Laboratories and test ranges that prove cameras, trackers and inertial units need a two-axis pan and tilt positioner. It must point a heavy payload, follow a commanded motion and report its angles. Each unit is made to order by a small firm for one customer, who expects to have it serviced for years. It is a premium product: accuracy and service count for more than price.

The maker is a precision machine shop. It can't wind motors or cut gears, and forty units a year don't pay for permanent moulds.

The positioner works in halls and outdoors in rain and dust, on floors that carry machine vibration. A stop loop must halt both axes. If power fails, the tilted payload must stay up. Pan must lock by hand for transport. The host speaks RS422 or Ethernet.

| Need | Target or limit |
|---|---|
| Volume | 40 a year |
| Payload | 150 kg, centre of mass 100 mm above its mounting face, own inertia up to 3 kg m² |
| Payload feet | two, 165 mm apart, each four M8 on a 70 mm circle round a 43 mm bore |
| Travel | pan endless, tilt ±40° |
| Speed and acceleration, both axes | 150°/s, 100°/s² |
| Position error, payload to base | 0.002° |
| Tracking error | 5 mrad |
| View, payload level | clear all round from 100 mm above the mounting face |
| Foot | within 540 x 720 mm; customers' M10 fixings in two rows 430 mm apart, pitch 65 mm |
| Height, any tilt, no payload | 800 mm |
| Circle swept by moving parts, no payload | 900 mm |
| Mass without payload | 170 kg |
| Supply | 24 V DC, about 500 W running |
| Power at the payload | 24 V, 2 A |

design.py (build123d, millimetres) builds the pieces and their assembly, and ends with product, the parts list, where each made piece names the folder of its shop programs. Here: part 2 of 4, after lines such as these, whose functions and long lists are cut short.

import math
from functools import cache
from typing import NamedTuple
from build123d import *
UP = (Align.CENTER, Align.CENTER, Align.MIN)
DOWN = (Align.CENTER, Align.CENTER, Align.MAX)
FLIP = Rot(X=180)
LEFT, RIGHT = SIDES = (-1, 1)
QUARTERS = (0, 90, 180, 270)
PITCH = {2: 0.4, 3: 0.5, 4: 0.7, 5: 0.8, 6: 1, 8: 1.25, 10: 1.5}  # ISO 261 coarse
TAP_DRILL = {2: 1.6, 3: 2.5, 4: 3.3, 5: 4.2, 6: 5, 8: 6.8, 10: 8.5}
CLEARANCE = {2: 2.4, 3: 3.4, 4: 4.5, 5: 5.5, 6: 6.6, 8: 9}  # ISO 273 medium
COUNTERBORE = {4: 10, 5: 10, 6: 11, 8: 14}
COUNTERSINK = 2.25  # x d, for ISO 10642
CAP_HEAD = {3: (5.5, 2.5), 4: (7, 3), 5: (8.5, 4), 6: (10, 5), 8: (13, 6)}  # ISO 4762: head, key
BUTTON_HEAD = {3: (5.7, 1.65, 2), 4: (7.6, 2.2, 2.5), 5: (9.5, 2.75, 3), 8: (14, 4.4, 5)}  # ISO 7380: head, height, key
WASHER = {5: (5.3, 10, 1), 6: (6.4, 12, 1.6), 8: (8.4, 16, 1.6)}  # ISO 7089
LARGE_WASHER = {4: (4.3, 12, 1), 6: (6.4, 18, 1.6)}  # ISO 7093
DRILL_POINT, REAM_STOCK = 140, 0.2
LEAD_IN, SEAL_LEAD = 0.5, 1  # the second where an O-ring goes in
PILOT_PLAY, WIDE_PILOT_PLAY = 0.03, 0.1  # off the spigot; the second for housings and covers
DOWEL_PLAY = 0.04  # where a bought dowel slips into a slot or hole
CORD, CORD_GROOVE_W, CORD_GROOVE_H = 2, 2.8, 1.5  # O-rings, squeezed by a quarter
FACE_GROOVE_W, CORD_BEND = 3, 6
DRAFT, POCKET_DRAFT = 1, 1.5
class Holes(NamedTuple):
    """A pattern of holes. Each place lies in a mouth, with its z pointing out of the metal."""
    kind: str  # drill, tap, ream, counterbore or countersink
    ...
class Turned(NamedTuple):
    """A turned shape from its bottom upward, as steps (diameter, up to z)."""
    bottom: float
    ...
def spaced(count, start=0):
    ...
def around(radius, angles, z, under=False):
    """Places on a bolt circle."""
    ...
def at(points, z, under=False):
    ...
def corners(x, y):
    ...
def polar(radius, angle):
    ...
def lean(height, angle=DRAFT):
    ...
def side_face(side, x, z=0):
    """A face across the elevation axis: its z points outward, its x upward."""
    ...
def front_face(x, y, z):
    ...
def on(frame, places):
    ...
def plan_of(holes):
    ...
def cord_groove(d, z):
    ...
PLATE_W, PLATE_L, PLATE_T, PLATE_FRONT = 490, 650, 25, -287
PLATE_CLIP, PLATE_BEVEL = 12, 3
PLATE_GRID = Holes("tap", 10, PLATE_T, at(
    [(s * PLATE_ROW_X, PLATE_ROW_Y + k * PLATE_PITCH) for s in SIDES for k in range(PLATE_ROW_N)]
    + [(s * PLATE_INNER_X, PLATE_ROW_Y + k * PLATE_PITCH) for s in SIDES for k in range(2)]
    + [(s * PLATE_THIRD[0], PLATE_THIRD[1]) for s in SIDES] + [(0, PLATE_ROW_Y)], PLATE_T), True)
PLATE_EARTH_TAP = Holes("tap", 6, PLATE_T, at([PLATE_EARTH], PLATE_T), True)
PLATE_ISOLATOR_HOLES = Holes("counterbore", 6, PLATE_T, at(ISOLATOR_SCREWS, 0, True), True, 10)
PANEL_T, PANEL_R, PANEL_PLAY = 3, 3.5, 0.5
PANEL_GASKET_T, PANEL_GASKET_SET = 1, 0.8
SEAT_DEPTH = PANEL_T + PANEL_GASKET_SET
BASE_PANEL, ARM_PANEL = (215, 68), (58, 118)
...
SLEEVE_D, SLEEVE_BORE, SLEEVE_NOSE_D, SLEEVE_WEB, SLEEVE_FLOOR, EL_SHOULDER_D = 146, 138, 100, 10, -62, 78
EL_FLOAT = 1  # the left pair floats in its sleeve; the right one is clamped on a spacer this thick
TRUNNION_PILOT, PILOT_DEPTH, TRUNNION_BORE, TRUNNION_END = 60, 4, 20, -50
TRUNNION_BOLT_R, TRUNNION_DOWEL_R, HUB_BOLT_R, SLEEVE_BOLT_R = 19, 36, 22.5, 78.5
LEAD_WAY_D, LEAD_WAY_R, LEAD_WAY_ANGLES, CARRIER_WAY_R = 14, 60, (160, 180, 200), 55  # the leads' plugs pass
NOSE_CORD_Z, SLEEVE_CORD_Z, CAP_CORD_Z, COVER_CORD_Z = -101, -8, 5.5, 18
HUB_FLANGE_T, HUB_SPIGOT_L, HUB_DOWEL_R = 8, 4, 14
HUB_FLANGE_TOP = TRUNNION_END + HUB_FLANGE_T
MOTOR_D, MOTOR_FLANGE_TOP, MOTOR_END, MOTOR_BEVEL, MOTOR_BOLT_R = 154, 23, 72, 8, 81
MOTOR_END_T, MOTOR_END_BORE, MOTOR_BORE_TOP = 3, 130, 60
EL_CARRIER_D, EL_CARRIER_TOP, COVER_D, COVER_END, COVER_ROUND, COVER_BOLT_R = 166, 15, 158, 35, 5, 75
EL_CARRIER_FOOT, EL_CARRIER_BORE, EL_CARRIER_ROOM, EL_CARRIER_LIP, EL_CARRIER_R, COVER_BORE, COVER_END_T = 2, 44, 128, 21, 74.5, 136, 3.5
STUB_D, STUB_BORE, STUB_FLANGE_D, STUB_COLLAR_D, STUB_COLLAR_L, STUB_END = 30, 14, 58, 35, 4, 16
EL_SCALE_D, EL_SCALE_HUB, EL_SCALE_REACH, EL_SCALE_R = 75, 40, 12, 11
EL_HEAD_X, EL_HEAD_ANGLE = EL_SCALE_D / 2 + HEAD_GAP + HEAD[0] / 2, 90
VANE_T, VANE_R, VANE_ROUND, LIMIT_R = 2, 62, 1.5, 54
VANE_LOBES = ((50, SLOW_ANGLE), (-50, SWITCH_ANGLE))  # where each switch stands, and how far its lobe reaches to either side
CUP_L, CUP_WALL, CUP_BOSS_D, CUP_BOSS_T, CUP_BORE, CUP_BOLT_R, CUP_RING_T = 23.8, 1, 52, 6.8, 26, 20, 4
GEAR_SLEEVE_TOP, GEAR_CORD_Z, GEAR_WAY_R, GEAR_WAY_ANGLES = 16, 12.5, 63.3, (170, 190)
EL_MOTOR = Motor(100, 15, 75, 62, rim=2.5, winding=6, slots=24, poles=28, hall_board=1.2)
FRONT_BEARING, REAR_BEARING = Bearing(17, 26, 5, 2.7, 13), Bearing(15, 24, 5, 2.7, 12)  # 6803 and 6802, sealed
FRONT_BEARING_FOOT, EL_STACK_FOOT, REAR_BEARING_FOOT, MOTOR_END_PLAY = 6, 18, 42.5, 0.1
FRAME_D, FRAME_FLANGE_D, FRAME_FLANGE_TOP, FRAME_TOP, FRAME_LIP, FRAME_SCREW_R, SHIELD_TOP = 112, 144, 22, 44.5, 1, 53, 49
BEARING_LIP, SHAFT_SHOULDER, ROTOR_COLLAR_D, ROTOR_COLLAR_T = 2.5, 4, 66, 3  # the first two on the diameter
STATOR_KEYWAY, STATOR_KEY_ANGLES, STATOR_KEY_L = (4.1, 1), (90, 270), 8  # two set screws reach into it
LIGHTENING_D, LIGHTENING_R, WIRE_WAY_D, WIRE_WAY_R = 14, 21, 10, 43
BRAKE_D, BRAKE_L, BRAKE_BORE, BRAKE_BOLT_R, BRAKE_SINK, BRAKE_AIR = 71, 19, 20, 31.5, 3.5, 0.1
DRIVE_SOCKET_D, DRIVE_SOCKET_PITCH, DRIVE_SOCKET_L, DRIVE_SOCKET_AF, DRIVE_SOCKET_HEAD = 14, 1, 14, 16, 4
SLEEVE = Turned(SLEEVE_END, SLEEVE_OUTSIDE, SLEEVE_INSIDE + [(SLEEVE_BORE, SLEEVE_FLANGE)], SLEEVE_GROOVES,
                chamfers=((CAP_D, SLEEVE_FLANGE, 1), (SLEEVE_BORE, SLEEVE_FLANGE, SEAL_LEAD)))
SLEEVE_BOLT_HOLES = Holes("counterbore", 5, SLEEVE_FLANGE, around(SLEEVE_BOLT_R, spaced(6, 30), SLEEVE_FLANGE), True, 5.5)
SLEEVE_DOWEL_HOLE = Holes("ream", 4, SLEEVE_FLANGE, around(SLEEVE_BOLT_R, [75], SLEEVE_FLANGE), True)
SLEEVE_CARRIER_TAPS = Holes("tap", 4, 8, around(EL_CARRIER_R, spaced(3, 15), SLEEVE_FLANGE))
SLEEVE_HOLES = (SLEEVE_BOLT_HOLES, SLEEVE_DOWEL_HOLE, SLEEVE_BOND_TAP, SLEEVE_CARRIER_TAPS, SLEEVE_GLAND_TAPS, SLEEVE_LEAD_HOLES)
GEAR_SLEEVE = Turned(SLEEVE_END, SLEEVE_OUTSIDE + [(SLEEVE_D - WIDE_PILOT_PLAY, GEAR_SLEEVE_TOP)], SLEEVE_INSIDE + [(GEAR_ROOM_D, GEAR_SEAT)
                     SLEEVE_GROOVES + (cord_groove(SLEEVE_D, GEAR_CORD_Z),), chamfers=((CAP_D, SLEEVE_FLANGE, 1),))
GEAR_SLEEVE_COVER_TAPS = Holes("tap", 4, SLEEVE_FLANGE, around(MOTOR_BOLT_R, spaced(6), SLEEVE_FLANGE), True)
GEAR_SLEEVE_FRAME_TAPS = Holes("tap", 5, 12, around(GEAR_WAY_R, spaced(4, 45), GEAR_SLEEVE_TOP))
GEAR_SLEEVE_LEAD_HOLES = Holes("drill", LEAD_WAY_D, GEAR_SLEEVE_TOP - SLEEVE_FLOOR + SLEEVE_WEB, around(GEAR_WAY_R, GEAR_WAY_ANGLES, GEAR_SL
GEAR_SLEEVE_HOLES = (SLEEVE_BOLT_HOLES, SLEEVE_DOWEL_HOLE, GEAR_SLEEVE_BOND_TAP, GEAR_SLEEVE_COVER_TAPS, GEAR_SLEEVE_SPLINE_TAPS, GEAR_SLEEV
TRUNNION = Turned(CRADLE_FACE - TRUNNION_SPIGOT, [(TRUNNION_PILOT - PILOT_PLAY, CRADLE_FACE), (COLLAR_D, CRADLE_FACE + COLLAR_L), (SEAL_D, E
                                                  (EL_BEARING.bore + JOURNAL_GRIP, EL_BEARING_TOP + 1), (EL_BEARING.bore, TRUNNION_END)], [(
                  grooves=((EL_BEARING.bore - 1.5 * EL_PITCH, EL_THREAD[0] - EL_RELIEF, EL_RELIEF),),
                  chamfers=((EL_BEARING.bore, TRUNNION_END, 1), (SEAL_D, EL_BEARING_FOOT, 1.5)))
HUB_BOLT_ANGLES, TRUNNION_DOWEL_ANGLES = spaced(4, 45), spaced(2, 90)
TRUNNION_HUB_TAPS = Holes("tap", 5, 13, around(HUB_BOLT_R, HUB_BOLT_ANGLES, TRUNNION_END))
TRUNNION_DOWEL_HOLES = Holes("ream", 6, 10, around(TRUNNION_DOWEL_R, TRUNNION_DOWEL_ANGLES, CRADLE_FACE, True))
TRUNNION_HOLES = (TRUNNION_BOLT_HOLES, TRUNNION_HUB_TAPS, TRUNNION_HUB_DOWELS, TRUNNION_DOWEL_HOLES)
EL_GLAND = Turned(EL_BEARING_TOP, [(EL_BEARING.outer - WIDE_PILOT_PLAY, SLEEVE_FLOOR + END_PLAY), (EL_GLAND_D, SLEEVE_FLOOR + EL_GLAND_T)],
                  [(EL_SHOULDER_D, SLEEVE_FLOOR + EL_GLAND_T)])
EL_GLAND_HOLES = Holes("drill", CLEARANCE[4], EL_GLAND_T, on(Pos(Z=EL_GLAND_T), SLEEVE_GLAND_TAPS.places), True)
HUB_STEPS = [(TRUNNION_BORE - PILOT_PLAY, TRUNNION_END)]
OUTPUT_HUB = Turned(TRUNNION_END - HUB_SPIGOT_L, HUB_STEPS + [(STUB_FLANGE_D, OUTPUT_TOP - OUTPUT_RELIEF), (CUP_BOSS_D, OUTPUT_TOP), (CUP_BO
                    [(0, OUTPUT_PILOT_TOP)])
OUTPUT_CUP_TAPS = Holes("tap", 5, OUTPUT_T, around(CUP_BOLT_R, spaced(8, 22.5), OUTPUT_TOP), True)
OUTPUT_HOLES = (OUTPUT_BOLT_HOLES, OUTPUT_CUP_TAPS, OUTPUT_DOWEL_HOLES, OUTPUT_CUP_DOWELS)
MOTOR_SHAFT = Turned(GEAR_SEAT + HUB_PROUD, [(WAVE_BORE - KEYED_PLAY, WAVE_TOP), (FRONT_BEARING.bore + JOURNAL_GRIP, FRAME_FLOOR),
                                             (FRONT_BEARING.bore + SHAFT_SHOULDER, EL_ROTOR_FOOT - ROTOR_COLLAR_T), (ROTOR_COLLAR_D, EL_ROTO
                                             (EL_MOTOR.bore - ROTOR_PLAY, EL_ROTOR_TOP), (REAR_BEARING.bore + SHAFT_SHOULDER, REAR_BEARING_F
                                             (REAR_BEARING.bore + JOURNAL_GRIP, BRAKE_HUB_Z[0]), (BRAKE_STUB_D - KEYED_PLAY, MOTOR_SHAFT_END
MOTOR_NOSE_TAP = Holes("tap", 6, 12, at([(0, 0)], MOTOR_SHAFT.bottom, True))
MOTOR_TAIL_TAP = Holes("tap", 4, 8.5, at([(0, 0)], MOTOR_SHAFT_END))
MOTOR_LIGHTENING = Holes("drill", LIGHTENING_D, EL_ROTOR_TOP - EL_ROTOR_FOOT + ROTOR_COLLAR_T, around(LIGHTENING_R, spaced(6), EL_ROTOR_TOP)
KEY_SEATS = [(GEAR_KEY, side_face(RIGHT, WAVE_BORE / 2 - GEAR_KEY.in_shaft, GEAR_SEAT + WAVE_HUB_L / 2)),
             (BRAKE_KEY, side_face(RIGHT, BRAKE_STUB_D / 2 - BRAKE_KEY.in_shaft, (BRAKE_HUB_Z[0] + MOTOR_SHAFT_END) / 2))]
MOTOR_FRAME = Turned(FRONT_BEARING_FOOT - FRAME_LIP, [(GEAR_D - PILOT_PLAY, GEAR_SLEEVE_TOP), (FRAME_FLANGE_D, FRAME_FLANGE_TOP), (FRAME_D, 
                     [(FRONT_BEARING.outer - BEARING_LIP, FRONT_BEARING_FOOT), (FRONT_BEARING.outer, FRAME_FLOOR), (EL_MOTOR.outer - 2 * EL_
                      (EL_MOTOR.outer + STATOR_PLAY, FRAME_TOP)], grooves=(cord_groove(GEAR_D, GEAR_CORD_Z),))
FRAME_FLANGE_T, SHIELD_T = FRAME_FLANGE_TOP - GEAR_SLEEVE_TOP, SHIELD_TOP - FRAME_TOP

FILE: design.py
FRAME_BOLT_HOLES = Holes("drill", CLEARANCE[5], FRAME_FLANGE_T, [p * FLIP for p in GEAR_SLEEVE_FRAME_TAPS.places], True)
FRAME_LEAD_HOLES = Holes("drill", LEAD_WAY_D, FRAME_FLANGE_T, [p * FLIP for p in GEAR_SLEEVE_LEAD_HOLES.places], True)
FRAME_SHIELD_TAPS = Holes("tap", 3, 9, around(FRAME_SCREW_R, spaced(6, 30), FRAME_TOP))
FRAME_KEY_TAPS = Holes("tap", 4, (FRAME_D - EL_MOTOR.outer) / 2 + LEAD_IN,
                       [Rot(Z=a) * side_face(RIGHT, FRAME_D / 2, EL_STACK_FOOT + 2 / 3 * EL_MOTOR.stack) for a in STATOR_KEY_ANGLES], True)
FRAME_HOLES = (FRAME_BOLT_HOLES, FRAME_LEAD_HOLES, FRAME_SHIELD_TAPS, FRAME_KEY_TAPS)

MOTOR_SHIELD = Turned(REAR_BEARING_FOOT, [(EL_MOTOR.outer, FRAME_TOP), (FRAME_FLANGE_D, SHIELD_TOP)],
                      [(REAR_BEARING.outer, REAR_BEARING_FOOT + REAR_BEARING.width + MOTOR_END_PLAY), (REAR_BEARING.outer - BEARING_LIP, SHIELD_TOP)])
SHIELD_BOLT_HOLES = Holes("drill", CLEARANCE[3], SHIELD_T, on(Pos(Z=SHIELD_T), FRAME_SHIELD_TAPS.places), True)
SHIELD_ACCESS_HOLES = Holes("drill", COUNTERBORE[5], SHIELD_T, on(Pos(Z=SHIELD_TOP - GEAR_SLEEVE_TOP), GEAR_SLEEVE_FRAME_TAPS.places), True)
SHIELD_SOCKET_TAPS = Holes("tap", DRIVE_SOCKET_D, SHIELD_T, around(GEAR_WAY_R, GEAR_WAY_ANGLES, SHIELD_TOP), True, fine=DRIVE_SOCKET_PITCH)
SHIELD_BRAKE_TAPS = Holes("tap", 3, SHIELD_TOP - REAR_BEARING_FOOT, around(BRAKE_BOLT_R, spaced(3), SHIELD_TOP), True)
SHIELD_WIRE_WAY = Holes("drill", WIRE_WAY_D, SHIELD_TOP - REAR_BEARING_FOOT, around(WIRE_WAY_R, [sum(GEAR_WAY_ANGLES) / 2], SHIELD_TOP), True)
SHIELD_HOLES = (SHIELD_BOLT_HOLES, SHIELD_ACCESS_HOLES, SHIELD_SOCKET_TAPS, SHIELD_BRAKE_TAPS, SHIELD_WIRE_WAY)

MOTOR_COVER = Turned(SLEEVE_FLANGE, [(CAP_D, MOTOR_FLANGE_TOP), (MOTOR_D, MOTOR_END)], [(SLEEVE_D, MOTOR_BORE_TOP), (MOTOR_END_BORE, MOTOR_END - MOTOR_END_T), (0, MOTOR_END)],
                     chamfers=((MOTOR_D, MOTOR_END, MOTOR_BEVEL), (CAP_D, SLEEVE_FLANGE, 1.5), (SLEEVE_D, SLEEVE_FLANGE, SEAL_LEAD)))
MOTOR_BOLT_HOLES = Holes("drill", CLEARANCE[4], MOTOR_FLANGE_TOP - SLEEVE_FLANGE, [p * FLIP for p in GEAR_SLEEVE_COVER_TAPS.places], True)

ENCODER_SHAFT = Turned(TRUNNION_END - HUB_SPIGOT_L, HUB_STEPS + [(STUB_FLANGE_D, HUB_FLANGE_TOP), (STUB_COLLAR_D, HUB_FLANGE_TOP + STUB_COLLAR_L), (STUB_D - PILOT_PLAY, STUB_END)],
                       [(STUB_BORE, STUB_END)])
HUB_BOLT_HOLES = Holes("drill", CLEARANCE[5], HUB_FLANGE_T, [p * FLIP for p in TRUNNION_HUB_TAPS.places], True)
STUB_SCALE_TAPS = Holes("tap", 3, 7.5, around(EL_SCALE_R, spaced(4, 45), STUB_END))
EL_CARRIER = Turned(EL_CARRIER_FOOT, [(SLEEVE_BORE - WIDE_PILOT_PLAY, SLEEVE_FLANGE), (EL_CARRIER_D, EL_CARRIER_TOP), (COVER_BORE - WIDE_PILOT_PLAY, EL_CARRIER_LIP)],
                    [(EL_CARRIER_BORE, SLEEVE_FLANGE), (EL_CARRIER_ROOM, EL_CARRIER_LIP)],
                    grooves=(cord_groove(SLEEVE_BORE, CAP_CORD_Z), cord_groove(COVER_BORE, COVER_CORD_Z)), chamfers=((EL_CARRIER_D, EL_CARRIER_TOP, 1),))
EL_CARRIER_T, EL_CARRIER_RIM = SLEEVE_FLANGE - EL_CARRIER_FOOT, EL_CARRIER_TOP - SLEEVE_FLANGE
COVER_BOLT_ANGLES = spaced(6, 45)
EL_CARRIER_SINKS = Holes("countersink", 4, EL_CARRIER_RIM, on(Pos(Z=EL_CARRIER_RIM), SLEEVE_CARRIER_TAPS.places), True)
EL_CARRIER_COVER_TAPS = Holes("tap", 4, EL_CARRIER_RIM, around(COVER_BOLT_R, COVER_BOLT_ANGLES, EL_CARRIER_TOP), True)
EL_CARRIER_HEAD_TAPS = Holes("tap", 3, EL_CARRIER_T, on(Rot(Z=EL_HEAD_ANGLE), at([(EL_HEAD_X, s * HEAD_SCREW_Y) for s in SIDES], SLEEVE_FLANGE)), True)
EL_CARRIER_LIMIT_TAPS = Holes("tap", SWITCH_D, EL_CARRIER_T, around(LIMIT_R, [angle for angle, _ in VANE_LOBES], SLEEVE_FLANGE), True, fine=SWITCH_PITCH)
EL_CARRIER_LEAD_HOLES = Holes("drill", LEAD_WAY_D, EL_CARRIER_T, around(CARRIER_WAY_R, LEAD_WAY_ANGLES, SLEEVE_FLANGE), True)
EL_CARRIER_HOLES = (EL_CARRIER_SINKS, EL_CARRIER_COVER_TAPS, EL_CARRIER_HEAD_TAPS, EL_CARRIER_LIMIT_TAPS, EL_CARRIER_LEAD_HOLES)
ENCODER_COVER = Turned(EL_CARRIER_TOP, [(COVER_D, COVER_END)], [(COVER_BORE, COVER_END - COVER_END_T), (0, COVER_END)],
                       chamfers=((COVER_BORE, EL_CARRIER_TOP, SEAL_LEAD),), rounds=((COVER_D, COVER_END, COVER_ROUND),))
COVER_BOLT_HOLES = Holes("counterbore", 4, COVER_END - EL_CARRIER_TOP, around(COVER_BOLT_R, COVER_BOLT_ANGLES, COVER_END), True, 3)


def on_heads(holes, drop):
    return [f * Pos(Z=-drop) * p for f in HEAD_FACES for p in holes.places]


YOKE_BOLT_HOLES = Holes("drill", CLEARANCE[8], HUB_FLOOR, around(YOKE_BOLT_R, YOKE_BOLT_ANGLES, 0, True), True)
YOKE_DOWEL_HOLE = Holes("ream", 8, HUB_FLOOR, around(YOKE_BOLT_R, [YOKE_DOWEL_ANGLE], 0, True), True)
YOKE_COVER_TAPS = Holes("tap", 3, 5.5, on(Pos(Z=BEAM_H - HUB_COVER_T), HUB_COVER_HOLES.places))
YOKE_SLEEVE_TAPS = Holes("tap", 5, 14, on_heads(SLEEVE_BOLT_HOLES, SLEEVE_FLANGE))
YOKE_SLEEVE_DOWELS = Holes("ream", 4, 7, on_heads(SLEEVE_DOWEL_HOLE, SLEEVE_FLANGE))
YOKE_PANEL_TAPS = Holes("tap", 3, YOKE_WALL + 1, [f * p for f in ARM_PANEL_SEATS for p in at(ARM_PANEL_SCREWS, 0)], True)
YOKE_BRACKET_TAPS = Holes("tap", 4, 9.5, on(BRACKET_SEAT, at(BRACKET_SCREWS, 0)))
YOKE_SWITCH_TAP = Holes("tap", SWITCH_D, PAD_T + HUB_WALL, [BRACKET_SEAT * p * FLIP for p in BRACKET_SWITCH_HOLE.places], True, fine=SWITCH_PITCH)
YOKE_SIGHT_TAPS = Holes("tap", 6, YOKE_WALL + 2, at([(s * SIGHT_X, k * SIGHT_PITCH) for s in SIDES for k in (-1, 0, 1)], AXIS_H + HEAD_HALF), True)
YOKE_BUFFER_TAPS = Holes("tap", 8, 15, on(STOP_FACE, around(BUFFER_R, BUFFER_ANGLES, 0, True)), True)
YOKE_BREATHER_TAP = Holes("tap", 8, ARM_IN_WALL, on(STOP_FACE, around(BREATHER_R, [sum(BUFFER_ANGLES) / 2], 0, True)), True)
YOKE_HOLES = (YOKE_BOLT_HOLES, YOKE_DOWEL_HOLE, YOKE_COVER_TAPS, YOKE_SLEEVE_TAPS, YOKE_SLEEVE_DOWELS, YOKE_PANEL_TAPS, YOKE_BRACKET_TAPS,
              YOKE_SWITCH_TAP, YOKE_SIGHT_TAPS, YOKE_BUFFER_TAPS, YOKE_BREATHER_TAP)

# ---------------------------------------------------------------- cradle; its origin is where the axes meet
CHEEK_IN, CHEEK_TOP, CHEEK_FLAT, CHEEK_LOW, CRADLE_HALF = 173, 43, 134, 8, 173
LEDGE_IN, LEDGE_Z, CRADLE_FLOOR, CRADLE_BOTTOM, CRADLE_KEEL, CRADLE_BILGE, CRADLE_FILLET = 157, -10, -133, -149, 161, -122, 5
FLOOR_SLOT, FLOOR_SLOT_AT, FLOOR_HOLE = (52, 42), 115, 50
SIDE_POCKET, SIDE_POCKET_AT, SIDE_POCKET_DEPTH, SIDE_POCKET_R = (78, 84), (-69, 116), 22, 12  # up x along
CHANNEL_W, CHANNEL_DEPTH, CHANNEL_PATH = 6, 11, [(-3, 3), (17, -17), (17, -150)]  # the payload lead's way to the rear
PAYLOAD, PAYLOAD_SCREW_X, PAYLOAD_PITCH = (340, 336, 12), 163, 133
PAYLOAD_BORE, PAYLOAD_BORE_X, PAYLOAD_BOLT_R = 43, 82.5, 35
LOAD_HEIGHT = 100  # of the rated load's centre over the plate
PAYLOAD_SCREWS = [(s * PAYLOAD_SCREW_X, k * PAYLOAD_PITCH) for s in SIDES for k in (-1, 0, 1)]
CHEEK_PLUG_Y, CHEEK_LARGE_PLUG_Y = (-88, 33), 51
STRIKER_T, STRIKER_IN, STRIKER_OUT, STRIKER_REACH, STRIKER_ARM, STRIKER_BOLT_R, STRIKER_ROUND = 20, 44, 68, 91, 16, 56, 4
BUFFER_SPAN = BUFFER_ANGLE + math.degrees(math.asin(BUFFER_D / 2 / BUFFER_R))
STRIKER_FRONT, STRIKER_REAR = BUFFER_ANGLES[0] + BUFFER_SPAN, 360 + BUFFER_ANGLES[1] - BUFFER_SPAN
STRIKER_HOLES = Holes("counterbore", 6, STRIKER_T, around(STRIKER_BOLT_R, (135, 190, 245), STRIKER_T), True, 7)
CRADLE_FACES = [side_face(s, CRADLE_OUT) for s in SIDES]
OUTLET, OUTLET_TAIL = (20, 13, 9), 12  # the blue payload socket

CRADLE_PLATE_TAPS = Holes("tap", 8, 19, at(PAYLOAD_SCREWS, LEDGE_Z))
CRADLE_TRUNNION_TAPS = Holes("tap", 8, 14, [f * p for f in CRADLE_FACES for p in around(TRUNNION_BOLT_R, QUARTERS, -PILOT_DEPTH)])
CRADLE_DOWEL_HOLES = Holes("ream", TRUNNION_DOWEL_HOLES.size + DOWEL_PLAY, 11, [f * p for f in CRADLE_FACES for p in around(TRUNNION_DOWEL_R, TRUNNION_DOWEL_ANGLES, 0)])
CRADLE_STRIKER_TAPS = Holes("tap", 6, 14, on(CRADLE_FACES[1] * Pos(Z=-STRIKER_T), STRIKER_HOLES.places))
CRADLE_OUTLET_TAP = Holes("tap", 8, CRADLE_OUT - CHEEK_IN, on(CRADLE_FACES[1], at(CHANNEL_PATH[-1:], 0)), True)
CHEEK_X = (CHEEK_IN + CRADLE_OUT) / 2
CRADLE_PLUG_TAPS = Holes("tap", 4, 7.5, at([(s * CHEEK_X, y) for s in SIDES for y in CHEEK_PLUG_Y], CHEEK_TOP))
CRADLE_LARGE_PLUG_TAPS = Holes("tap", 6, 10, at([(s * CHEEK_X, CHEEK_LARGE_PLUG_Y) for s in SIDES], CHEEK_TOP))
CRADLE_HOLES = (CRADLE_PLATE_TAPS, CRADLE_TRUNNION_TAPS, CRADLE_DOWEL_HOLES, CRADLE_STRIKER_TAPS, CRADLE_OUTLET_TAP, CRADLE_PLUG_TAPS, CRADLE_LARGE_PLUG_TAPS)
PAYLOAD_BOLT_HOLES = Holes("drill", CLEARANCE[8], PAYLOAD[2], at(PAYLOAD_SCREWS, PAYLOAD[2]), True)
PAYLOAD_TAPS = Holes("tap", 8, PAYLOAD[2], [Pos(X=s * PAYLOAD_BORE_X) * p for s in SIDES for p in around(PAYLOAD_BOLT_R, QUARTERS, PAYLOAD[2])], True)


# ================================================================ shared features
def drill_size(holes):
    if holes.kind == "tap":
        return holes.size - holes.fine if holes.fine else TAP_DRILL[holes.size]
    if holes.kind == "ream":
        return round(holes.size, 1) - REAM_STOCK
    return holes.size if holes.kind == "drill" else CLEARANCE[holes.size]


def drill_depth(holes):
    """The full diameter of a blind hole runs three pitches past its thread."""
    return holes.depth + (0 if holes.through else {"tap": 3 * PITCH.get(holes.size, 1), "ream": 1}.get(holes.kind, 0))


def drill_tip(d):
    return lean(d / 2, 90 - DRILL_POINT / 2)


def hole_shape(holes):
    drill, deep = drill_size(holes) / 2, drill_depth(holes)
    if holes.kind in ("tap", "ream"):
        points = [(holes.size / 2, 0), (holes.size / 2, -holes.depth)] + ([] if holes.through else [(drill, -holes.depth), (drill, -deep)])
    elif holes.kind == "counterbore":
        wide = COUNTERBORE[holes.size] / 2
        points = [(wide, 0), (wide, -holes.head), (drill, -holes.head), (drill, -deep)]
    elif holes.kind == "countersink":
        wide = COUNTERSINK * holes.size / 2
        points = [(wide, 0), (drill, drill - wide), (drill, -deep)]
    else:
        points = [(drill, 0), (drill, -deep)]
    with BuildPart(mode=Mode.PRIVATE) as shape:
        with BuildSketch(Plane.XZ):
            Polygon((0, -deep - (0 if holes.through else drill_tip(2 * drill))), *points[::-1], (0, 0), align=None)
        revolve(axis=Axis.Z)
    return shape.part


def drill(*patterns):
    """Sinks the hole patterns into the part that is being built."""
    for holes in patterns:
        shape = hole_shape(holes)
        with Locations(*holes.places):
            add(shape, mode=Mode.SUBTRACT)


def dowel_slot_outline(slot):
    with BuildSketch(slot.place, mode=Mode.PRIVATE) as outline:
        SlotOverall(slot.size + 2 * slot.room, slot.size + DOWEL_PLAY)
    return outline.sketch


def cut_dowel_slot(slot):
    """Sinks the slot into the part that is being built."""
    extrude(dowel_slot_outline(slot), -slot.depth, mode=Mode.SUBTRACT)


def near(sketch, x, y):
    return sketch.vertices().sort_by_distance((x, y, 0))[0]


def half_section(shape):
    """The half section of a turned shape, x being the radius, with a lead-in on each outside corner."""
    def stairs(steps):
        levels = [shape.bottom] + [z for _, z in steps]
        return [(d / 2, z) for (d, top), foot in zip(steps, levels) for z in (foot, top)]

    points = stairs(shape.outside) + stairs(shape.inside)[::-1]
    special = [(d / 2, z) for d, z, _ in shape.chamfers + shape.rounds]
    with BuildSketch(mode=Mode.PRIVATE) as section:
        Polygon(*points, align=None)
        for a, b, c in zip(points[-1:] + points[:-1], points, points[1:] + points[:1]):
            outside_corner = (b[0] - a[0]) * (c[1] - b[1]) > (b[1] - a[1]) * (c[0] - b[0])
            if outside_corner and b[0] and min(math.dist(a, b), math.dist(b, c)) > 2 * LEAD_IN and all(math.dist(b, s) > LEAD_IN for s in special):
                chamfer(near(section, *b), LEAD_IN)
        for d, z, size in shape.chamfers:
            chamfer(near(section, d / 2, z), size)
        for d, z, radius in shape.rounds:
            fillet(near(section, d / 2, z), radius)
        for root, z, width in shape.grooves:
            with Locations((root / 2, z)):
                Rectangle(root, width, align=(Align.MIN, Align.MIN), mode=Mode.SUBTRACT)
    return section.sketch


def turn(shape):
    """Revolves a turned shape into the part that is being built."""
    revolve(Plane.XZ * half_section(shape), Axis.Z)


def octagon(half_x, half_y, flat_x, flat_y):
    return [(half_x, -flat_y), (half_x, flat_y), (flat_x, half_y), (-flat_x, half_y), (-half_x, flat_y), (-half_x, -flat_y), (-flat_x, -half_y), (flat_x, -half_y)]

def mirrored(half):
    """A closed outline from its right half."""
    return half + [(-x, y) for x, y in reversed(half)]


TOP_OUTLINE = octagon(BASE_HALF, BASE_HALF, BASE_FLAT, BASE_FLAT)
FLANGE_OUTLINE = octagon(FLANGE_HALF, FLANGE_HALF, FLANGE_HALF - FLANGE_CLIP, FLANGE_HALF - FLANGE_CLIP)
PLATE_OUTLINE = shifted(octagon(PLATE_W / 2, PLATE_L / 2, PLATE_W / 2 - PLATE_CLIP, PLATE_L / 2 - PLATE_CLIP), (0, PLATE_FRONT + PLATE_L / 2))
HEAD_OUTLINE = shifted(octagon(ARM_HALF, HEAD_HALF, HEAD_FLAT_Y, HEAD_FLAT_Z), (0, AXIS_H))


# ================================================================ base
def make_bottom_plate():
    with BuildPart() as plate:
        with BuildSketch():
            Polygon(*PLATE_OUTLINE, align=None)
        extrude(amount=PLATE_T)
        chamfer(plate.edges().group_by(Axis.Z)[-1], PLATE_BEVEL)
        drill(PLATE_GRID, PLATE_EARTH_TAP, PLATE_ISOLATOR_HOLES)
    return plate.part


def base_wall(rise=0):
    """The drafted octagon from the flange's mid-height to the top, or rise above it."""
    with BuildPart(mode=Mode.PRIVATE) as wall:
        with BuildSketch(Plane.XY.offset(BASE_H + rise)):
            Polygon(*TOP_OUTLINE, align=None)
            if rise:
                offset(amount=-lean(rise), kind=Kind.INTERSECTION)
        extrude(amount=-(BASE_H + rise - FLANGE_T / 2), taper=-DRAFT)
    return wall.part


def base_room(rise=0):
    """The room inside the base, drawn out of the top, with a boss under each screw of the top plate."""
    half = BASE_HALF - BASE_WALL + lean(rise, POCKET_DRAFT)
    flat = BASE_HALF + BASE_FLAT - (BASE_CORNER_WALL - lean(rise, POCKET_DRAFT)) * math.sqrt(2) - half
    deep = BASE_H + rise - BASE_FLOOR
    with BuildPart(mode=Mode.PRIVATE) as room:
        with BuildSketch(Plane.XY.offset(BASE_H + rise)):
            Polygon(*octagon(half, half, flat, flat), align=None)
        extrude(amount=-deep, taper=POCKET_DRAFT)
        fillet(room.edges().group_by(Axis.Z)[0] + room.edges().group_by(Axis.Z)[1], BASE_FILLET)
        with Locations(*at(TOP_SCREWS, BASE_FLOOR)):
            Cone(TOP_BOSS_D / 2 + lean(BASE_H - BASE_FLOOR, POCKET_DRAFT), TOP_BOSS_D / 2 - lean(rise, POCKET_DRAFT), deep, align=UP, mode=Mode.SUBTRACT)
    return room.part


def base_window():
    with BuildSketch(mode=Mode.PRIVATE) as window:
        RectangleRounded(*BASE_WINDOW, WINDOW_R)
        with Locations(BASE_LAYOUT.blue[-1]):
            RectangleRounded(*WINDOW_BAY, WINDOW_R)
    return window.sketch


def make_base():
    wall, room, window = base_wall(), base_room(), base_window()
    with BuildPart() as base:
        with BuildSketch():
            Polygon(*FLANGE_OUTLINE, align=None)
        extrude(amount=FLANGE_T)
        add(wall)
        fillet(base.faces().filter_by(Plane.XY).group_by(Axis.Z)[1][0].inner_wires()[0].edges(), BASE_ROOT)
        add(room, mode=Mode.SUBTRACT)
        Cylinder(FLOOR_OPENING / 2, BASE_FLOOR, align=UP, mode=Mode.SUBTRACT)
        with BuildSketch(BASE_PANEL_SEAT):
            RectangleRounded(BASE_PANEL[0] + 2 * PANEL_PLAY, BASE_PANEL[1] + 2 * PANEL_PLAY, PANEL_R + PANEL_PLAY)
        with BuildSketch(*HATCH_SEATS):
            RectangleRounded(HATCH[0] + 2 * PANEL_PLAY, HATCH[1] + 2 * PANEL_PLAY, HATCH_R + PANEL_PLAY)
        extrude(amount=SEAT_DEPTH, mode=Mode.SUBTRACT)
        with BuildSketch(BASE_PANEL_SEAT):
            add(window)
        extrude(amount=-2 * BASE_WALL, mode=Mode.SUBTRACT)
        with BuildSketch(*HATCH_SEATS):
            RectangleRounded(*HATCH_WINDOW, HATCH_WINDOW_R)
        extrude(amount=-HATCH_WALL, mode=Mode.SUBTRACT)
        drill(*BASE_HOLES)
    return base.part


def rim_seal_line():
    """Along the middle of the base's rim, and inside each screw."""
    with BuildSketch(mode=Mode.PRIVATE) as line:
        Polygon(*TOP_OUTLINE, align=None)
        offset(amount=-BASE_WALL / 2, kind=Kind.INTERSECTION)
        with Locations(*TOP_SCREWS):
            Circle(CORD_BEND, mode=Mode.SUBTRACT)
        fillet([v for e in line.edges().filter_by(GeomType.LINE) for v in e.vertices()], CORD_BEND)
    return line.sketch


def make_top_plate():
    rim = rim_seal_line()
    with BuildPart() as plate:
        with BuildSketch():
            Polygon(*TOP_OUTLINE, align=None)
            Circle(HOUSING_D / 2, mode=Mode.SUBTRACT)
        extrude(amount=-TOP_T)
        chamfer(plate.edges().group_by(Axis.Z)[-1], LEAD_IN)
        with Locations(LEAD_NOTCH_AT):
            Cylinder(LEAD_NOTCH_D / 2, TOP_T, align=DOWN, mode=Mode.SUBTRACT)
        with BuildSketch():  # groove of the housing's O-ring
            Circle((HOUSING_CORD_D + FACE_GROOVE_W) / 2)
            Circle((HOUSING_CORD_D - FACE_GROOVE_W) / 2, mode=Mode.SUBTRACT)
        extrude(amount=-CORD_GROOVE_H, mode=Mode.SUBTRACT)
        with BuildSketch(Plane.XY.offset(-TOP_T)):  # groove of the rim's cord
            add(Face(rim.wire().offset_2d(FACE_GROOVE_W / 2)))
            add(Face(rim.wire().offset_2d(-FACE_GROOVE_W / 2)), mode=Mode.SUBTRACT)
        extrude(amount=CORD_GROOVE_H, mode=Mode.SUBTRACT)
        drill(*TOP_HOLES)
        cut_dowel_slot(TOP_DOWEL_SLOT)
    return plate.part


def bottom_cover_outline(opening=0):
    with BuildSketch(mode=Mode.PRIVATE) as outline:
        Circle(BOTTOM_COVER_D / 2)
        with Locations(*plan_of(BASE_COVER_TAPS)):
            Circle(CLEARANCE[4] / 2, mode=Mode.SUBTRACT)
        if opening:
            Circle(opening / 2, mode=Mode.SUBTRACT)
    return outline.sketch


def make_bottom_cover():
    outline = bottom_cover_outline()
    with BuildPart() as cover:
        extrude(outline, BOTTOM_COVER_T)
    return cover.part


def make_bottom_gasket():
    outline = bottom_cover_outline(FLOOR_OPENING)
    with BuildPart() as ring:
        extrude(outline, GASKET_T)
    return ring.part


def panel_outline(layout):
    with BuildSketch(mode=Mode.PRIVATE) as outline:
        RectangleRounded(*layout.size, PANEL_R)
        for spots, d in ((layout.screws, CLEARANCE[3]), (layout.blue + layout.data, SOCKET_HOLE), (layout.black, GLAND_HOLE)):
            for spot in spots:
                with Locations(spot):
                    Circle(d / 2, mode=Mode.SUBTRACT)
        for spot in layout.lamp:
            with Locations(spot):
                SlotOverall(*LAMP_SLOT, mode=Mode.SUBTRACT)
    return outline.sketch


def panel(layout):
    outline = panel_outline(layout)
    with BuildPart() as sheet:
        extrude(outline, PANEL_T)
        drill(flange_taps(layout))
    return sheet.part


def make_base_panel():
    return panel(BASE_LAYOUT)


def make_left_panel():
    return panel(LEFT_LAYOUT)


def make_right_panel():
    return panel(RIGHT_LAYOUT)


def gasket_outline(size, radius, screws, window):
    with BuildSketch(mode=Mode.PRIVATE) as outline:
        RectangleRounded(*size, radius)
        add(window, mode=Mode.SUBTRACT)
        with Locations(*screws):
            Circle(CLEARANCE[3] / 2, mode=Mode.SUBTRACT)
    return outline.sketch


def base_gasket_outline():
    return gasket_outline(BASE_PANEL, PANEL_R, BASE_PANEL_SCREWS, base_window())


def arm_gasket_outline():
    return gasket_outline(ARM_PANEL, PANEL_R, ARM_PANEL_SCREWS, RectangleRounded(*ARM_WINDOW, WINDOW_R))


def hatch_gasket_outline():
    return gasket_outline(HATCH, HATCH_R, HATCH_SCREWS, RectangleRounded(*HATCH_WINDOW, HATCH_WINDOW_R))


def gasket(outline):
    with BuildPart() as frame:
        extrude(outline, PANEL_GASKET_T)
    return frame.part


def make_base_panel_gasket():
    return gasket(base_gasket_outline())


def make_arm_panel_gasket():
    return gasket(arm_gasket_outline())


def make_hatch_gasket():
    return gasket(hatch_gasket_outline())


def make_hatch():
    with BuildPart() as hatch:
        with BuildSketch():
            RectangleRounded(*HATCH, HATCH_R)
        extrude(amount=PANEL_T)
        drill(HATCH_SINKS)
    return hatch.part


def board(size, screws, opening=0):
    with BuildPart() as bare:
        with BuildSketch():
            RectangleRounded(*size, BOARD_R)
            if opening:
                Circle(opening / 2, mode=Mode.SUBTRACT)
            with Locations(*screws):
                Circle(BOARD_HOLE / 2, mode=Mode.SUBTRACT)
        extrude(amount=BOARD_T)
    return bare.part


def make_controller_board():
    return board(CONTROLLER, CONTROLLER_SCREWS)


def make_power_board():
    return board(POWER_BOARD, POWER_BOARD_SCREWS)


def make_hub_board():
    return board(HUB_BOARD, HUB_BOARD_SCREWS, HUB_BOARD_HOLE)


# ================================================================ azimuth spindle
def make_azimuth_housing():
    with BuildPart() as housing:
        turn(AZ_HOUSING)
        drill(*HOUSING_HOLES)
    return housing.part


def make_azimuth_shaft():
    with BuildPart() as shaft:
        turn(AZ_SHAFT)
        drill(*SHAFT_HOLES, SHAFT_ROTOR_TAPS)
    return shaft.part


def make_azimuth_gland():
    with BuildPart() as gland:
        turn(AZ_GLAND)
        drill(AZ_GLAND_HOLES)
    return gland.part


def make_lower_carrier():
    with BuildPart() as carrier:
        turn(LOW_CARRIER)
        drill(*LOW_CARRIER_HOLES)
    return carrier.part


def make_dust_cover():
    with BuildPart() as cover:
        turn(DUST_COVER)
        with Locations((DUST_R, 0, CARRIER_FACE)):
            Box(DUST_D - DUST_BORE, *DUST_NOTCH, align=DOWN, mode=Mode.SUBTRACT)  # lets the read head's lead out
        drill(DUST_BOLT_HOLES, DUST_SLIP_TAPS)
    return cover.part


def make_labyrinth_ring():
    with BuildPart() as ring:
        turn(LABYRINTH)
        drill(*LABYRINTH_HOLES)
    return ring.part


def fork_outline():
    with BuildSketch(mode=Mode.PRIVATE) as outline:
        Circle(FORK_D / 2)
        with Locations((0, sum(FORK_SPAN) / 2)):
            Rectangle(FORK_D + 2, FORK_SPAN[1] - FORK_SPAN[0], mode=Mode.INTERSECT)
        with Locations((0, SLIP_ROTOR_D / 2 + 1)):
            RectangleRounded(SLIP_FLATS + FORK_PLAY, FORK_D, 2, align=(Align.CENTER, Align.MAX), mode=Mode.SUBTRACT)
        with PolarLocations(FORK_R, 2):
            Circle(CLEARANCE[4] / 2, mode=Mode.SUBTRACT)
    return outline.sketch


def make_slip_ring_fork():
    outline = fork_outline()
    with BuildPart() as fork:
        extrude(outline, FORK_T)
    return fork.part


# ================================================================ yoke
def yoke_front(top):
    """The yoke's outline from the front, up to that height."""
    return mirrored([(KNEE_X, 0), (ARM_OUT, KNEE_Z), (ARM_OUT, top), (ARM_IN, top), (ARM_IN, CROTCH_Z), (CROTCH_X, BEAM_H)])


def yoke_plan():
    """The beam and the round hub from above."""
    with BuildSketch(mode=Mode.PRIVATE) as plan:
        Circle(HUB_R)
        Rectangle(2 * HUB_R + 1, 2 * HUB_FLAT, mode=Mode.INTERSECT)
        Rectangle(3 * HEAD_OUT, 2 * ARM_HALF)
        fillet([v for v in plan.vertices() if abs(abs(v.Y) - ARM_HALF) < 0.01 and abs(v.X) < HUB_R], HUB_BLEND)
    return plan.sketch


def yoke_room():
    """The cored room through beam, hub and arms; ribs stand into it beside the knees."""
    knee = math.atan2(KNEE_Z, ARM_OUT - KNEE_X)
    crotch = math.atan2(CROTCH_Z - BEAM_H, ARM_IN - CROTCH_X)
    inner, outer, roof, top = ARM_IN + ARM_IN_WALL, ARM_OUT - YOKE_WALL, BEAM_H - YOKE_WALL, AXIS_H + HEAD_HALF - YOKE_WALL
    roof_x = CROTCH_X + ARM_IN_WALL * math.tan(crotch / 2) + YOKE_WALL / 2
    half = [(HUB_THICK_X[0], HUB_FLOOR), (HUB_THICK_X[1], YOKE_WALL), (KNEE_X - YOKE_WALL * math.tan(knee / 2), YOKE_WALL),
            (outer, KNEE_Z + YOKE_WALL * math.tan(knee / 2)), (outer, top), (inner, top), (inner, roof + (inner - roof_x) * math.tan(crotch)),
            (roof_x, roof), (HUB_THICK_X[1], roof), (HUB_THICK_X[0], BEAM_H - HUB_ROOF)]
    corner = YOKE_WALL * math.tan(math.radians(22.5))
    with BuildPart(mode=Mode.PRIVATE) as room:
        with BuildSketch(Plane.XZ) as profile:
            Polygon(*mirrored(half), align=None)
            with Locations(*[(s * RIB_X, YOKE_WALL) for s in SIDES]):
                Rectangle(RIB_T, 2 * RIB_H, mode=Mode.SUBTRACT)
            with Locations(*[(s * outer, RIB_Z) for s in SIDES]):
                Rectangle(2 * RIB_H, RIB_T, mode=Mode.SUBTRACT)
            fillet(profile.vertices(), RIB_T / 2 - LEAD_IN)
        extrude(amount=ARM_HALF - YOKE_WALL, both=True)
        fillet([e for face in room.faces().filter_by(Plane.XZ) for e in face.edges()], RIB_T / 2 - 2 * LEAD_IN)
        with BuildSketch(Plane.YZ) as side:
            Polygon(*mirrored([(ARM_HALF - YOKE_WALL, 0), (ARM_HALF - YOKE_WALL, AXIS_H + HEAD_FLAT_Z - corner), (HEAD_FLAT_Y - corner, top)]), align=None)
        extrude(amount=HEAD_OUT, both=True, mode=Mode.INTERSECT)
        with BuildPart() as hub:
            with BuildSketch(Plane.XY.offset(HUB_FLOOR)):
                Circle(HUB_R - HUB_WALL)
                Rectangle(2 * HUB_R, 2 * (HUB_FLAT - HUB_WALL), mode=Mode.INTERSECT)
            extrude(amount=BEAM_H - HUB_ROOF - HUB_FLOOR)
            fillet(hub.edges(), YOKE_FILLET)
    return room.part


def yoke_pad(rise=0):
    """The pad for the stow pin; it runs out at the underside."""
    with BuildPart(mode=Mode.PRIVATE) as pad:
        with BuildSketch(front_face(0, -HUB_FLAT, PAD_H)):
            Rectangle(PAD_W, 2 * PAD_H, align=(Align.CENTER, Align.MAX))
        extrude(amount=PAD_T + rise, taper=PAD_SLOPE)
    return pad.part


def make_yoke():
    plan, room, pad = yoke_plan(), yoke_room(), yoke_pad()
    with BuildPart() as yoke:
        extrude(plan, AXIS_H)
        add(pad)
        with BuildSketch(Plane.XZ) as front:
            Polygon(*yoke_front(AXIS_H), align=None)
            fillet([v for v in front.vertices() if abs(v.X) <= ARM_IN and BEAM_H <= v.Y <= CROTCH_Z], CROTCH_R)
        extrude(amount=2 * HUB_R, both=True, mode=Mode.INTERSECT)
        with BuildSketch(Plane.YZ.offset(ARM_IN), Plane.YZ.offset(-HEAD_OUT)):
            Polygon(*HEAD_OUTLINE, align=None)
        extrude(amount=HEAD_OUT - ARM_IN)
        add(room, mode=Mode.SUBTRACT)
        with Locations(*HEAD_FACES):  # seats of the bearing sleeves
            Cylinder(SLEEVE_D / 2, HEAD_OUT - ARM_PANEL_X, align=DOWN, mode=Mode.SUBTRACT)
            Cylinder(SLEEVE_NOSE_D / 2, HEAD_OUT - ARM_IN, align=DOWN, mode=Mode.SUBTRACT)
        Cylinder(YOKE_PILOT_D / 2, HUB_FLOOR, align=UP, mode=Mode.SUBTRACT)
        with Locations((0, 0, BEAM_H)):
            Cylinder(HUB_COVER_D / 2 + PANEL_PLAY / 2, HUB_COVER_T, align=DOWN, mode=Mode.SUBTRACT)
            Cylinder(HUB_OPENING / 2, HUB_ROOF, align=DOWN, mode=Mode.SUBTRACT)
            Cylinder(YOKE_BOLT_SEAT_D / 2, BEAM_H - YOKE_BOLT_SEAT, align=DOWN, mode=Mode.SUBTRACT)
        mouths = [e for e in yoke.edges().filter_by(GeomType.CIRCLE) if e.is_closed and
                  (min(abs(abs(e.arc_center.X) - x) for x in (HEAD_OUT, ARM_IN + ARM_IN_WALL)) < 0.01 or e.arc_center.Z < 0.01
                   or abs(e.arc_center.Z - BEAM_H + HUB_COVER_T) + abs(e.radius - HUB_OPENING / 2) < 0.01)]
        chamfer(mouths, SEAL_LEAD)
        with BuildSketch(*ARM_PANEL_SEATS):
            RectangleRounded(ARM_PANEL[0] + 2 * PANEL_PLAY, ARM_PANEL[1] + 2 * PANEL_PLAY, PANEL_R + PANEL_PLAY)
        extrude(amount=PANEL_T, mode=Mode.SUBTRACT)
        with BuildSketch(*ARM_PANEL_SEATS):
            RectangleRounded(*ARM_WINDOW, WINDOW_R)
        extrude(amount=-YOKE_WALL, mode=Mode.SUBTRACT)
        drill(*YOKE_HOLES)
    return yoke.part


def make_hub_cover():
    with BuildPart() as cover:
        turn(HUB_COVER)
        drill(HUB_COVER_HOLES, HUB_COVER_JACKS)
    return cover.part


# ================================================================ stow pin
# The handle rises in the slot on the left, swings round the front and drops into the notch on the right.
SLOT_PLAY = (STOW_SLOT - HANDLE_D) / 2
SLOT_RISE = [(0, HANDLE_Z + SLOT_PLAY), (0, HANDLE_Z + STOW_LIFT - SLOT_PLAY), (-STOW_D / 2 - STOW_SLOT, HANDLE_Z + STOW_LIFT - SLOT_PLAY)]  # y, z
SLOT_NOTCH = [(0, HANDLE_Z + STOW_LIFT - STOW_DETENT)] + SLOT_RISE[1:]


def slot_outline(path, width):
    with BuildSketch(mode=Mode.PRIVATE) as outline:
        for a, b in zip(path, path[1:]):
            SlotCenterPoint(((a[0] + b[0]) / 2, (a[1] + b[1]) / 2), b, width)
    return outline.sketch


def make_stow_body():
    rise, notch = slot_outline(SLOT_RISE, STOW_SLOT), slot_outline(SLOT_NOTCH, STOW_SLOT)
    with BuildPart() as body:
        turn(STOW_BODY)
        with Locations((0, STOW_FLAT, 0)):
            Box(STOW_D, STOW_D, STOW_H, align=(Align.CENTER, Align.MIN, Align.MIN), mode=Mode.SUBTRACT)
        extrude(Plane.YZ * rise, STOW_D, dir=(-1, 0, 0), mode=Mode.SUBTRACT)
        extrude(Plane.YZ * notch, STOW_D, dir=(1, 0, 0), mode=Mode.SUBTRACT)
        drill(STOW_BODY_TAPS, STOW_DOWEL_HOLES, STOW_WINDOW, STOW_GREASE_TAP)
    return body.part


def make_stow_plunger():
    with BuildPart() as plunger:
        turn(PLUNGER)
        with Locations(*PLUNGER_TAP.places):
            Cylinder(HANDLE_BORE / 2, STOW_BORE, align=UP, mode=Mode.SUBTRACT)  # seat of the handle's stem
        drill(PLUNGER_TAP)
    return plunger.part


def make_stow_handle():
    with BuildPart() as handle:
        turn(HANDLE)
    return handle.part


def make_stow_spring():
    with BuildPart() as spring:
        with BuildSketch():
            Circle(SPRING_D / 2)
            Circle(SPRING_D / 2 - SPRING_WIRE, mode=Mode.SUBTRACT)
        extrude(amount=STOW_BORE_H - SPRING_SEAT)
    return spring.part


def bracket_outline():
    with BuildSketch(mode=Mode.PRIVATE) as outline:
        RectangleRounded(*BRACKET[:2], BRACKET_R)
    return outline.sketch


def make_stow_bracket():
    outline = bracket_outline()
    with BuildPart() as bracket:
        extrude(outline, BRACKET[2])
        drill(*BRACKET_PATTERNS)
        cut_dowel_slot(BRACKET_DOWEL_SLOT)
    return bracket.part

def make_stow_socket():
    with BuildPart() as socket:
        Box(2 * SOCKET_FOOT[0], 2 * SOCKET_FOOT[1], SOCKET_FOOT[2], align=UP)
        with BuildSketch():
            RectangleRounded(*SOCKET_BOSS[:2], SOCKET_BOSS_R)
        extrude(amount=SOCKET_BOSS[2])
        fillet(socket.faces().filter_by(Plane.XY).group_by(Axis.Z)[1][0].inner_wires()[0].edges(), SOCKET_BLEND)
        with BuildSketch():
            RectangleRounded(SOCKET_FOOT[0], SOCKET_FOOT[1], SOCKET_FOOT_R)
        extrude(amount=SOCKET_BOSS[2], mode=Mode.INTERSECT)
        drill(SOCKET_BOLT_HOLES, SOCKET_PIN_HOLE, SOCKET_DRAIN)
        chamfer(socket.edges().group_by(Axis.Z)[-1], LEAD_IN)
    return socket.part


# ================================================================ elevation joints
def make_bearing_sleeve():
    with BuildPart() as sleeve:
        turn(SLEEVE)
        drill(*SLEEVE_HOLES)
    return sleeve.part


def make_gear_sleeve():
    with BuildPart() as sleeve:
        turn(GEAR_SLEEVE)
        drill(*GEAR_SLEEVE_HOLES)
    return sleeve.part


def make_trunnion():
    with BuildPart() as trunnion:
        turn(TRUNNION)
        drill(*TRUNNION_HOLES)
    return trunnion.part


def make_elevation_gland():
    with BuildPart() as gland:
        turn(EL_GLAND)
        drill(EL_GLAND_HOLES)
    return gland.part


def spacer_outline():
    with BuildSketch(mode=Mode.PRIVATE) as outline:
        Circle(EL_BEARING.outer / 2 - 0.2)
        Circle(EL_SHOULDER_D / 2, mode=Mode.SUBTRACT)
    return outline.sketch


def make_bearing_spacer():
    outline = spacer_outline()
    with BuildPart() as spacer:
        extrude(outline, EL_FLOAT)
    return spacer.part


def make_output_hub():
    with BuildPart() as hub:
        turn(OUTPUT_HUB)
        drill(*OUTPUT_HOLES)
    return hub.part


def cup_ring_outline():
    with BuildSketch(mode=Mode.PRIVATE) as outline:
        Circle(CUP_BOSS_D / 2)
        Circle(CUP_BORE / 2, mode=Mode.SUBTRACT)
        with Locations(*plan_of(OUTPUT_CUP_TAPS)):
            Circle(CLEARANCE[5] / 2, mode=Mode.SUBTRACT)
    return outline.sketch


def make_cup_ring():
    outline = cup_ring_outline()
    with BuildPart() as ring:
        extrude(outline, CUP_RING_T)
    return ring.part


def make_motor_shaft():
    with BuildPart() as shaft:
        turn(MOTOR_SHAFT)
        for key, seat in KEY_SEATS:
            with BuildSketch(seat):
                SlotOverall(key.length, key.width)
            extrude(amount=key.width, mode=Mode.SUBTRACT)
        drill(MOTOR_NOSE_TAP, MOTOR_TAIL_TAP, MOTOR_LIGHTENING)
    return shaft.part


def make_motor_frame():
    with BuildPart() as frame:
        turn(MOTOR_FRAME)
        drill(*FRAME_HOLES)
    return frame.part


def make_motor_shield():
    with BuildPart() as shield:
        turn(MOTOR_SHIELD)
        drill(*SHIELD_HOLES)
    return shield.part


def make_motor_cover():
    with BuildPart() as cover:
        turn(MOTOR_COVER)
        drill(MOTOR_BOLT_HOLES)
    return cover.part


def make_encoder_shaft():
    with BuildPart() as shaft:
        turn(ENCODER_SHAFT)
        drill(HUB_BOLT_HOLES, STUB_SCALE_TAPS)
    return shaft.part


def vane_outline():
    """Each lobe covers its switch as long as the cradle is inside that switch's angle."""
    with BuildSketch(mode=Mode.PRIVATE) as outline:
        for angle, reach in VANE_LOBES:
            Polygon((0, 0), *[polar(2 * VANE_R, angle + k * reach) for k in (-1, 0, 1)], align=None)
        Circle(VANE_R, mode=Mode.INTERSECT)
        Circle(STUB_FLANGE_D / 2)
        fillet([v for edge in outline.edges().filter_by(GeomType.LINE) for v in edge.vertices()], VANE_ROUND)
        Circle(STUB_COLLAR_D / 2 + 0.15, mode=Mode.SUBTRACT)
        with Locations(*plan_of(HUB_BOLT_HOLES)):
            Circle(CLEARANCE[5] / 2, mode=Mode.SUBTRACT)
    return outline.sketch


def make_limit_vane():
    outline = vane_outline()
    with BuildPart() as vane:
        extrude(outline, VANE_T)
    return vane.part


def make_encoder_carrier():
    with BuildPart() as carrier:
        turn(EL_CARRIER)
        drill(*EL_CARRIER_HOLES)
    return carrier.part


def make_encoder_cover():
    with BuildPart() as cover:
        turn(ENCODER_COVER)
        drill(COVER_BOLT_HOLES)
    return cover.part


# ================================================================ cradle
CRADLE_SIDE = mirrored([(CRADLE_HALF, CRADLE_BOTTOM), (CRADLE_HALF, CHEEK_LOW), (CHEEK_FLAT, CHEEK_TOP)])
SIDE_POCKETS = [(SIDE_POCKET_AT[0], s * SIDE_POCKET_AT[1]) for s in SIDES]


def cradle_trough(top=LEDGE_Z):
    """The cast trough under the payload plate, with its draft."""
    with BuildSketch(mode=Mode.PRIVATE) as trough:
        Polygon(*mirrored([(LEDGE_IN - lean(LEDGE_Z - CRADLE_FLOOR), CRADLE_FLOOR), (LEDGE_IN + lean(top - LEDGE_Z), top)]), align=None)
        fillet(trough.vertices().group_by(Axis.Y)[0], CRADLE_FILLET)
    return trough.sketch


def make_cradle():
    trough, channel = cradle_trough(), slot_outline(CHANNEL_PATH, CHANNEL_W)
    with BuildPart() as cradle:
        with BuildSketch(Plane.XZ):
            Polygon(*mirrored([(CRADLE_KEEL, CRADLE_BOTTOM), (CRADLE_OUT, CRADLE_BILGE), (CRADLE_OUT, CHEEK_TOP), (CHEEK_IN, CHEEK_TOP), (CHEEK_IN, LEDGE_Z)]), align=None)
            add(trough, mode=Mode.SUBTRACT)
        extrude(amount=CRADLE_HALF, both=True)
        with BuildSketch(Plane.YZ):
            Polygon(*CRADLE_SIDE, align=None)
        extrude(amount=CRADLE_OUT, both=True, mode=Mode.INTERSECT)
        with BuildSketch(Plane.XY.offset(CRADLE_BOTTOM)):
            Circle(FLOOR_HOLE / 2)
            with Locations(*corners(FLOOR_SLOT_AT, FLOOR_SLOT_AT)):
                SlotOverall(*FLOOR_SLOT)
        extrude(amount=CRADLE_FLOOR - CRADLE_BOTTOM, mode=Mode.SUBTRACT)
        with Locations(*CRADLE_FACES):  # pilots of the trunnions
            Cylinder(TRUNNION_PILOT / 2, PILOT_DEPTH, align=DOWN, mode=Mode.SUBTRACT)
        chamfer([e for e in cradle.edges().filter_by(GeomType.CIRCLE) if abs(abs(e.arc_center.X) - CRADLE_OUT) < 0.01], LEAD_IN)
        with BuildSketch(*CRADLE_FACES):
            with Locations(*SIDE_POCKETS):
                RectangleRounded(*SIDE_POCKET, SIDE_POCKET_R)
        extrude(amount=-SIDE_POCKET_DEPTH, mode=Mode.SUBTRACT)
        extrude(CRADLE_FACES[1] * channel, CHANNEL_DEPTH, dir=(-1, 0, 0), mode=Mode.SUBTRACT)
        drill(*CRADLE_HOLES)
    return cradle.part


def make_payload_plate():
    with BuildPart() as plate:
        with BuildSketch():
            Rectangle(*PAYLOAD[:2])
            with Locations(*[(s * PAYLOAD_BORE_X, 0) for s in SIDES]):
                Circle(PAYLOAD_BORE / 2, mode=Mode.SUBTRACT)
        extrude(amount=PAYLOAD[2])
        chamfer(plate.edges().group_by(Axis.Z)[-1], LEAD_IN)
        drill(PAYLOAD_BOLT_HOLES, PAYLOAD_TAPS)
    return plate.part


def striker_outline():
    """A horseshoe round the trunnion; the upper face of each arm is radial and meets a buffer."""
    with BuildSketch(mode=Mode.PRIVATE) as outline:
        Circle(STRIKER_OUT)
        for angle, edge in ((STRIKER_FRONT, Align.MIN), (STRIKER_REAR, Align.MAX)):
            with Locations(Rot(Z=angle)):
                Rectangle(STRIKER_REACH, STRIKER_ARM, align=(Align.MIN, edge))
        Polygon((0, 0), *[polar(3 * STRIKER_REACH, a) for a in (STRIKER_FRONT, (STRIKER_FRONT + STRIKER_REAR) / 2, STRIKER_REAR)], align=None, mode=Mode.INTERSECT)
        Circle(STRIKER_IN, mode=Mode.SUBTRACT)
        fillet([v for v in outline.vertices() if sum(e.distance_to(v) < 0.01 for e in outline.edges().filter_by(GeomType.LINE))], STRIKER_ROUND)
    return outline.sketch


def make_striker():
    outline = striker_outline()
    with BuildPart() as striker:
        extrude(outline, STRIKER_T)
        drill(STRIKER_HOLES)
    return striker.part


# ================================================================ bought parts
def shank(m, length):
    Cylinder(m / 2, length, align=DOWN)
    chamfer(edges().group_by(Axis.Z)[0], min(0.12 * m, 0.6))


def key_socket(across, top, deep):
    extrude(Plane.XY.offset(top) * Face(Wire.make_polygon([polar(across / math.sqrt(3), a) for a in spaced(6)])), -deep, mode=Mode.SUBTRACT)


@cache
def make_cap_screw(m, length):
    head, key = CAP_HEAD[m]
    with BuildPart() as screw:
        shank(m, length)
        Cylinder(head / 2, m, align=UP)
        chamfer(screw.edges().group_by(Axis.Z)[-1], m / 10)
        key_socket(key, m, 0.55 * m)
    return screw.part


@cache
def make_button_screw(m, length):
    head, high, key = BUTTON_HEAD[m]
    with BuildPart() as screw:
        shank(m, length)
        with BuildSketch(Plane.XZ):
            with BuildLine():
                Polyline((0.2 * head, high), (0, high), (0, 0), (head / 2, 0), (head / 2, 0.15 * high))
                RadiusArc((head / 2, 0.15 * high), (0.2 * head, high), -0.6 * head)
            make_face()
        revolve(axis=Axis.Z)
        key_socket(key, high, 0.6 * high)
    return screw.part


@cache
def make_countersunk_screw(m, length):
    with BuildPart() as screw:
        shank(m, length)
        Cone(m / 2, 1.12 * m, 0.62 * m, align=DOWN)
        key_socket(BUTTON_HEAD[m][2], 0, 0.45 * m)
    return screw.part


@cache
def make_pan_screw(m, length):
    with BuildPart() as screw:
        shank(m, length)
        Cylinder(m, 0.8 * m, align=UP)
        fillet(screw.edges().group_by(Axis.Z)[-1], 0.4 * m)
        with Locations(Pos(Z=0.8 * m), Pos(Z=0.8 * m) * Rot(Z=90)):
            Box(m, m / 4, m / 2, align=DOWN, mode=Mode.SUBTRACT)
    return screw.part


@cache
def make_set_screw(m, length):
    with BuildPart() as screw:
        shank(m, length)
        key_socket(m / 2, 0, m / 2)
    return screw.part


@cache
def make_washer(m, large=False):
    bore, outer, thick = (LARGE_WASHER if large else WASHER)[m]
    with BuildPart() as washer:
        Cylinder(outer / 2, thick, align=UP)
        Cylinder(bore / 2, thick, align=UP, mode=Mode.SUBTRACT)
    return washer.part


@cache
def make_dowel(d, length):
    with BuildPart() as dowel:
        Cylinder(d / 2, length, align=UP)
        chamfer(dowel.edges().filter_by(GeomType.CIRCLE), d / 10)
    return dowel.part


@cache
def make_o_ring(bore):
    with BuildPart() as ring:
        Torus(bore / 2 + CORD / 2, CORD / 2)
    return ring.part


def make_rim_cord():
    line = rim_seal_line().wire()
    with BuildPart() as cord:
        with BuildSketch(Plane(line @ 0, z_dir=line % 0)):
            Circle(CORD / 2)
        sweep(path=line)
    return cord.part


def hexagon(across, foot, high):
    extrude(Plane.XY.offset(foot) * Face(Wire.make_polygon([polar(across / math.sqrt(3), a) for a in spaced(6, 30)])), high)


@cache
def make_standoff(height):
    with BuildPart() as standoff:
        shank(3, STANDOFF_STUD)
        hexagon(STANDOFF_AF, 0, height)
        with Locations((0, 0, height)):
            Cylinder(3 / 2, STANDOFF_STUD, align=DOWN, mode=Mode.SUBTRACT)
    return standoff.part


@cache
def make_lock_nut():
    with BuildPart() as nut:
        with BuildSketch():
            RegularPolygon(LOCK_NUT_AF / 2, 6, major_radius=False)
        extrude(amount=LOCK_NUT_H)
        with Locations((0, 0, LOCK_NUT_H / 2)):
            Cone(0.48 * LOCK_NUT_AF + 1.73 * LOCK_NUT_H, 0.48 * LOCK_NUT_AF, LOCK_NUT_H, mode=Mode.INTERSECT)  # the corners' bevel, 30 degrees
            Cylinder(LOCK_NUT_D / 2, LOCK_NUT_H, mode=Mode.SUBTRACT)  # thread, at its major diameter
    return nut.part


@cache
def make_switch_nut():
    with BuildPart() as nut:
        hexagon(SWITCH_NUT_AF, 0, SWITCH_NUT_H)
        Cylinder(SWITCH_D / 2, SWITCH_NUT_H, align=UP, mode=Mode.SUBTRACT)
    return nut.part
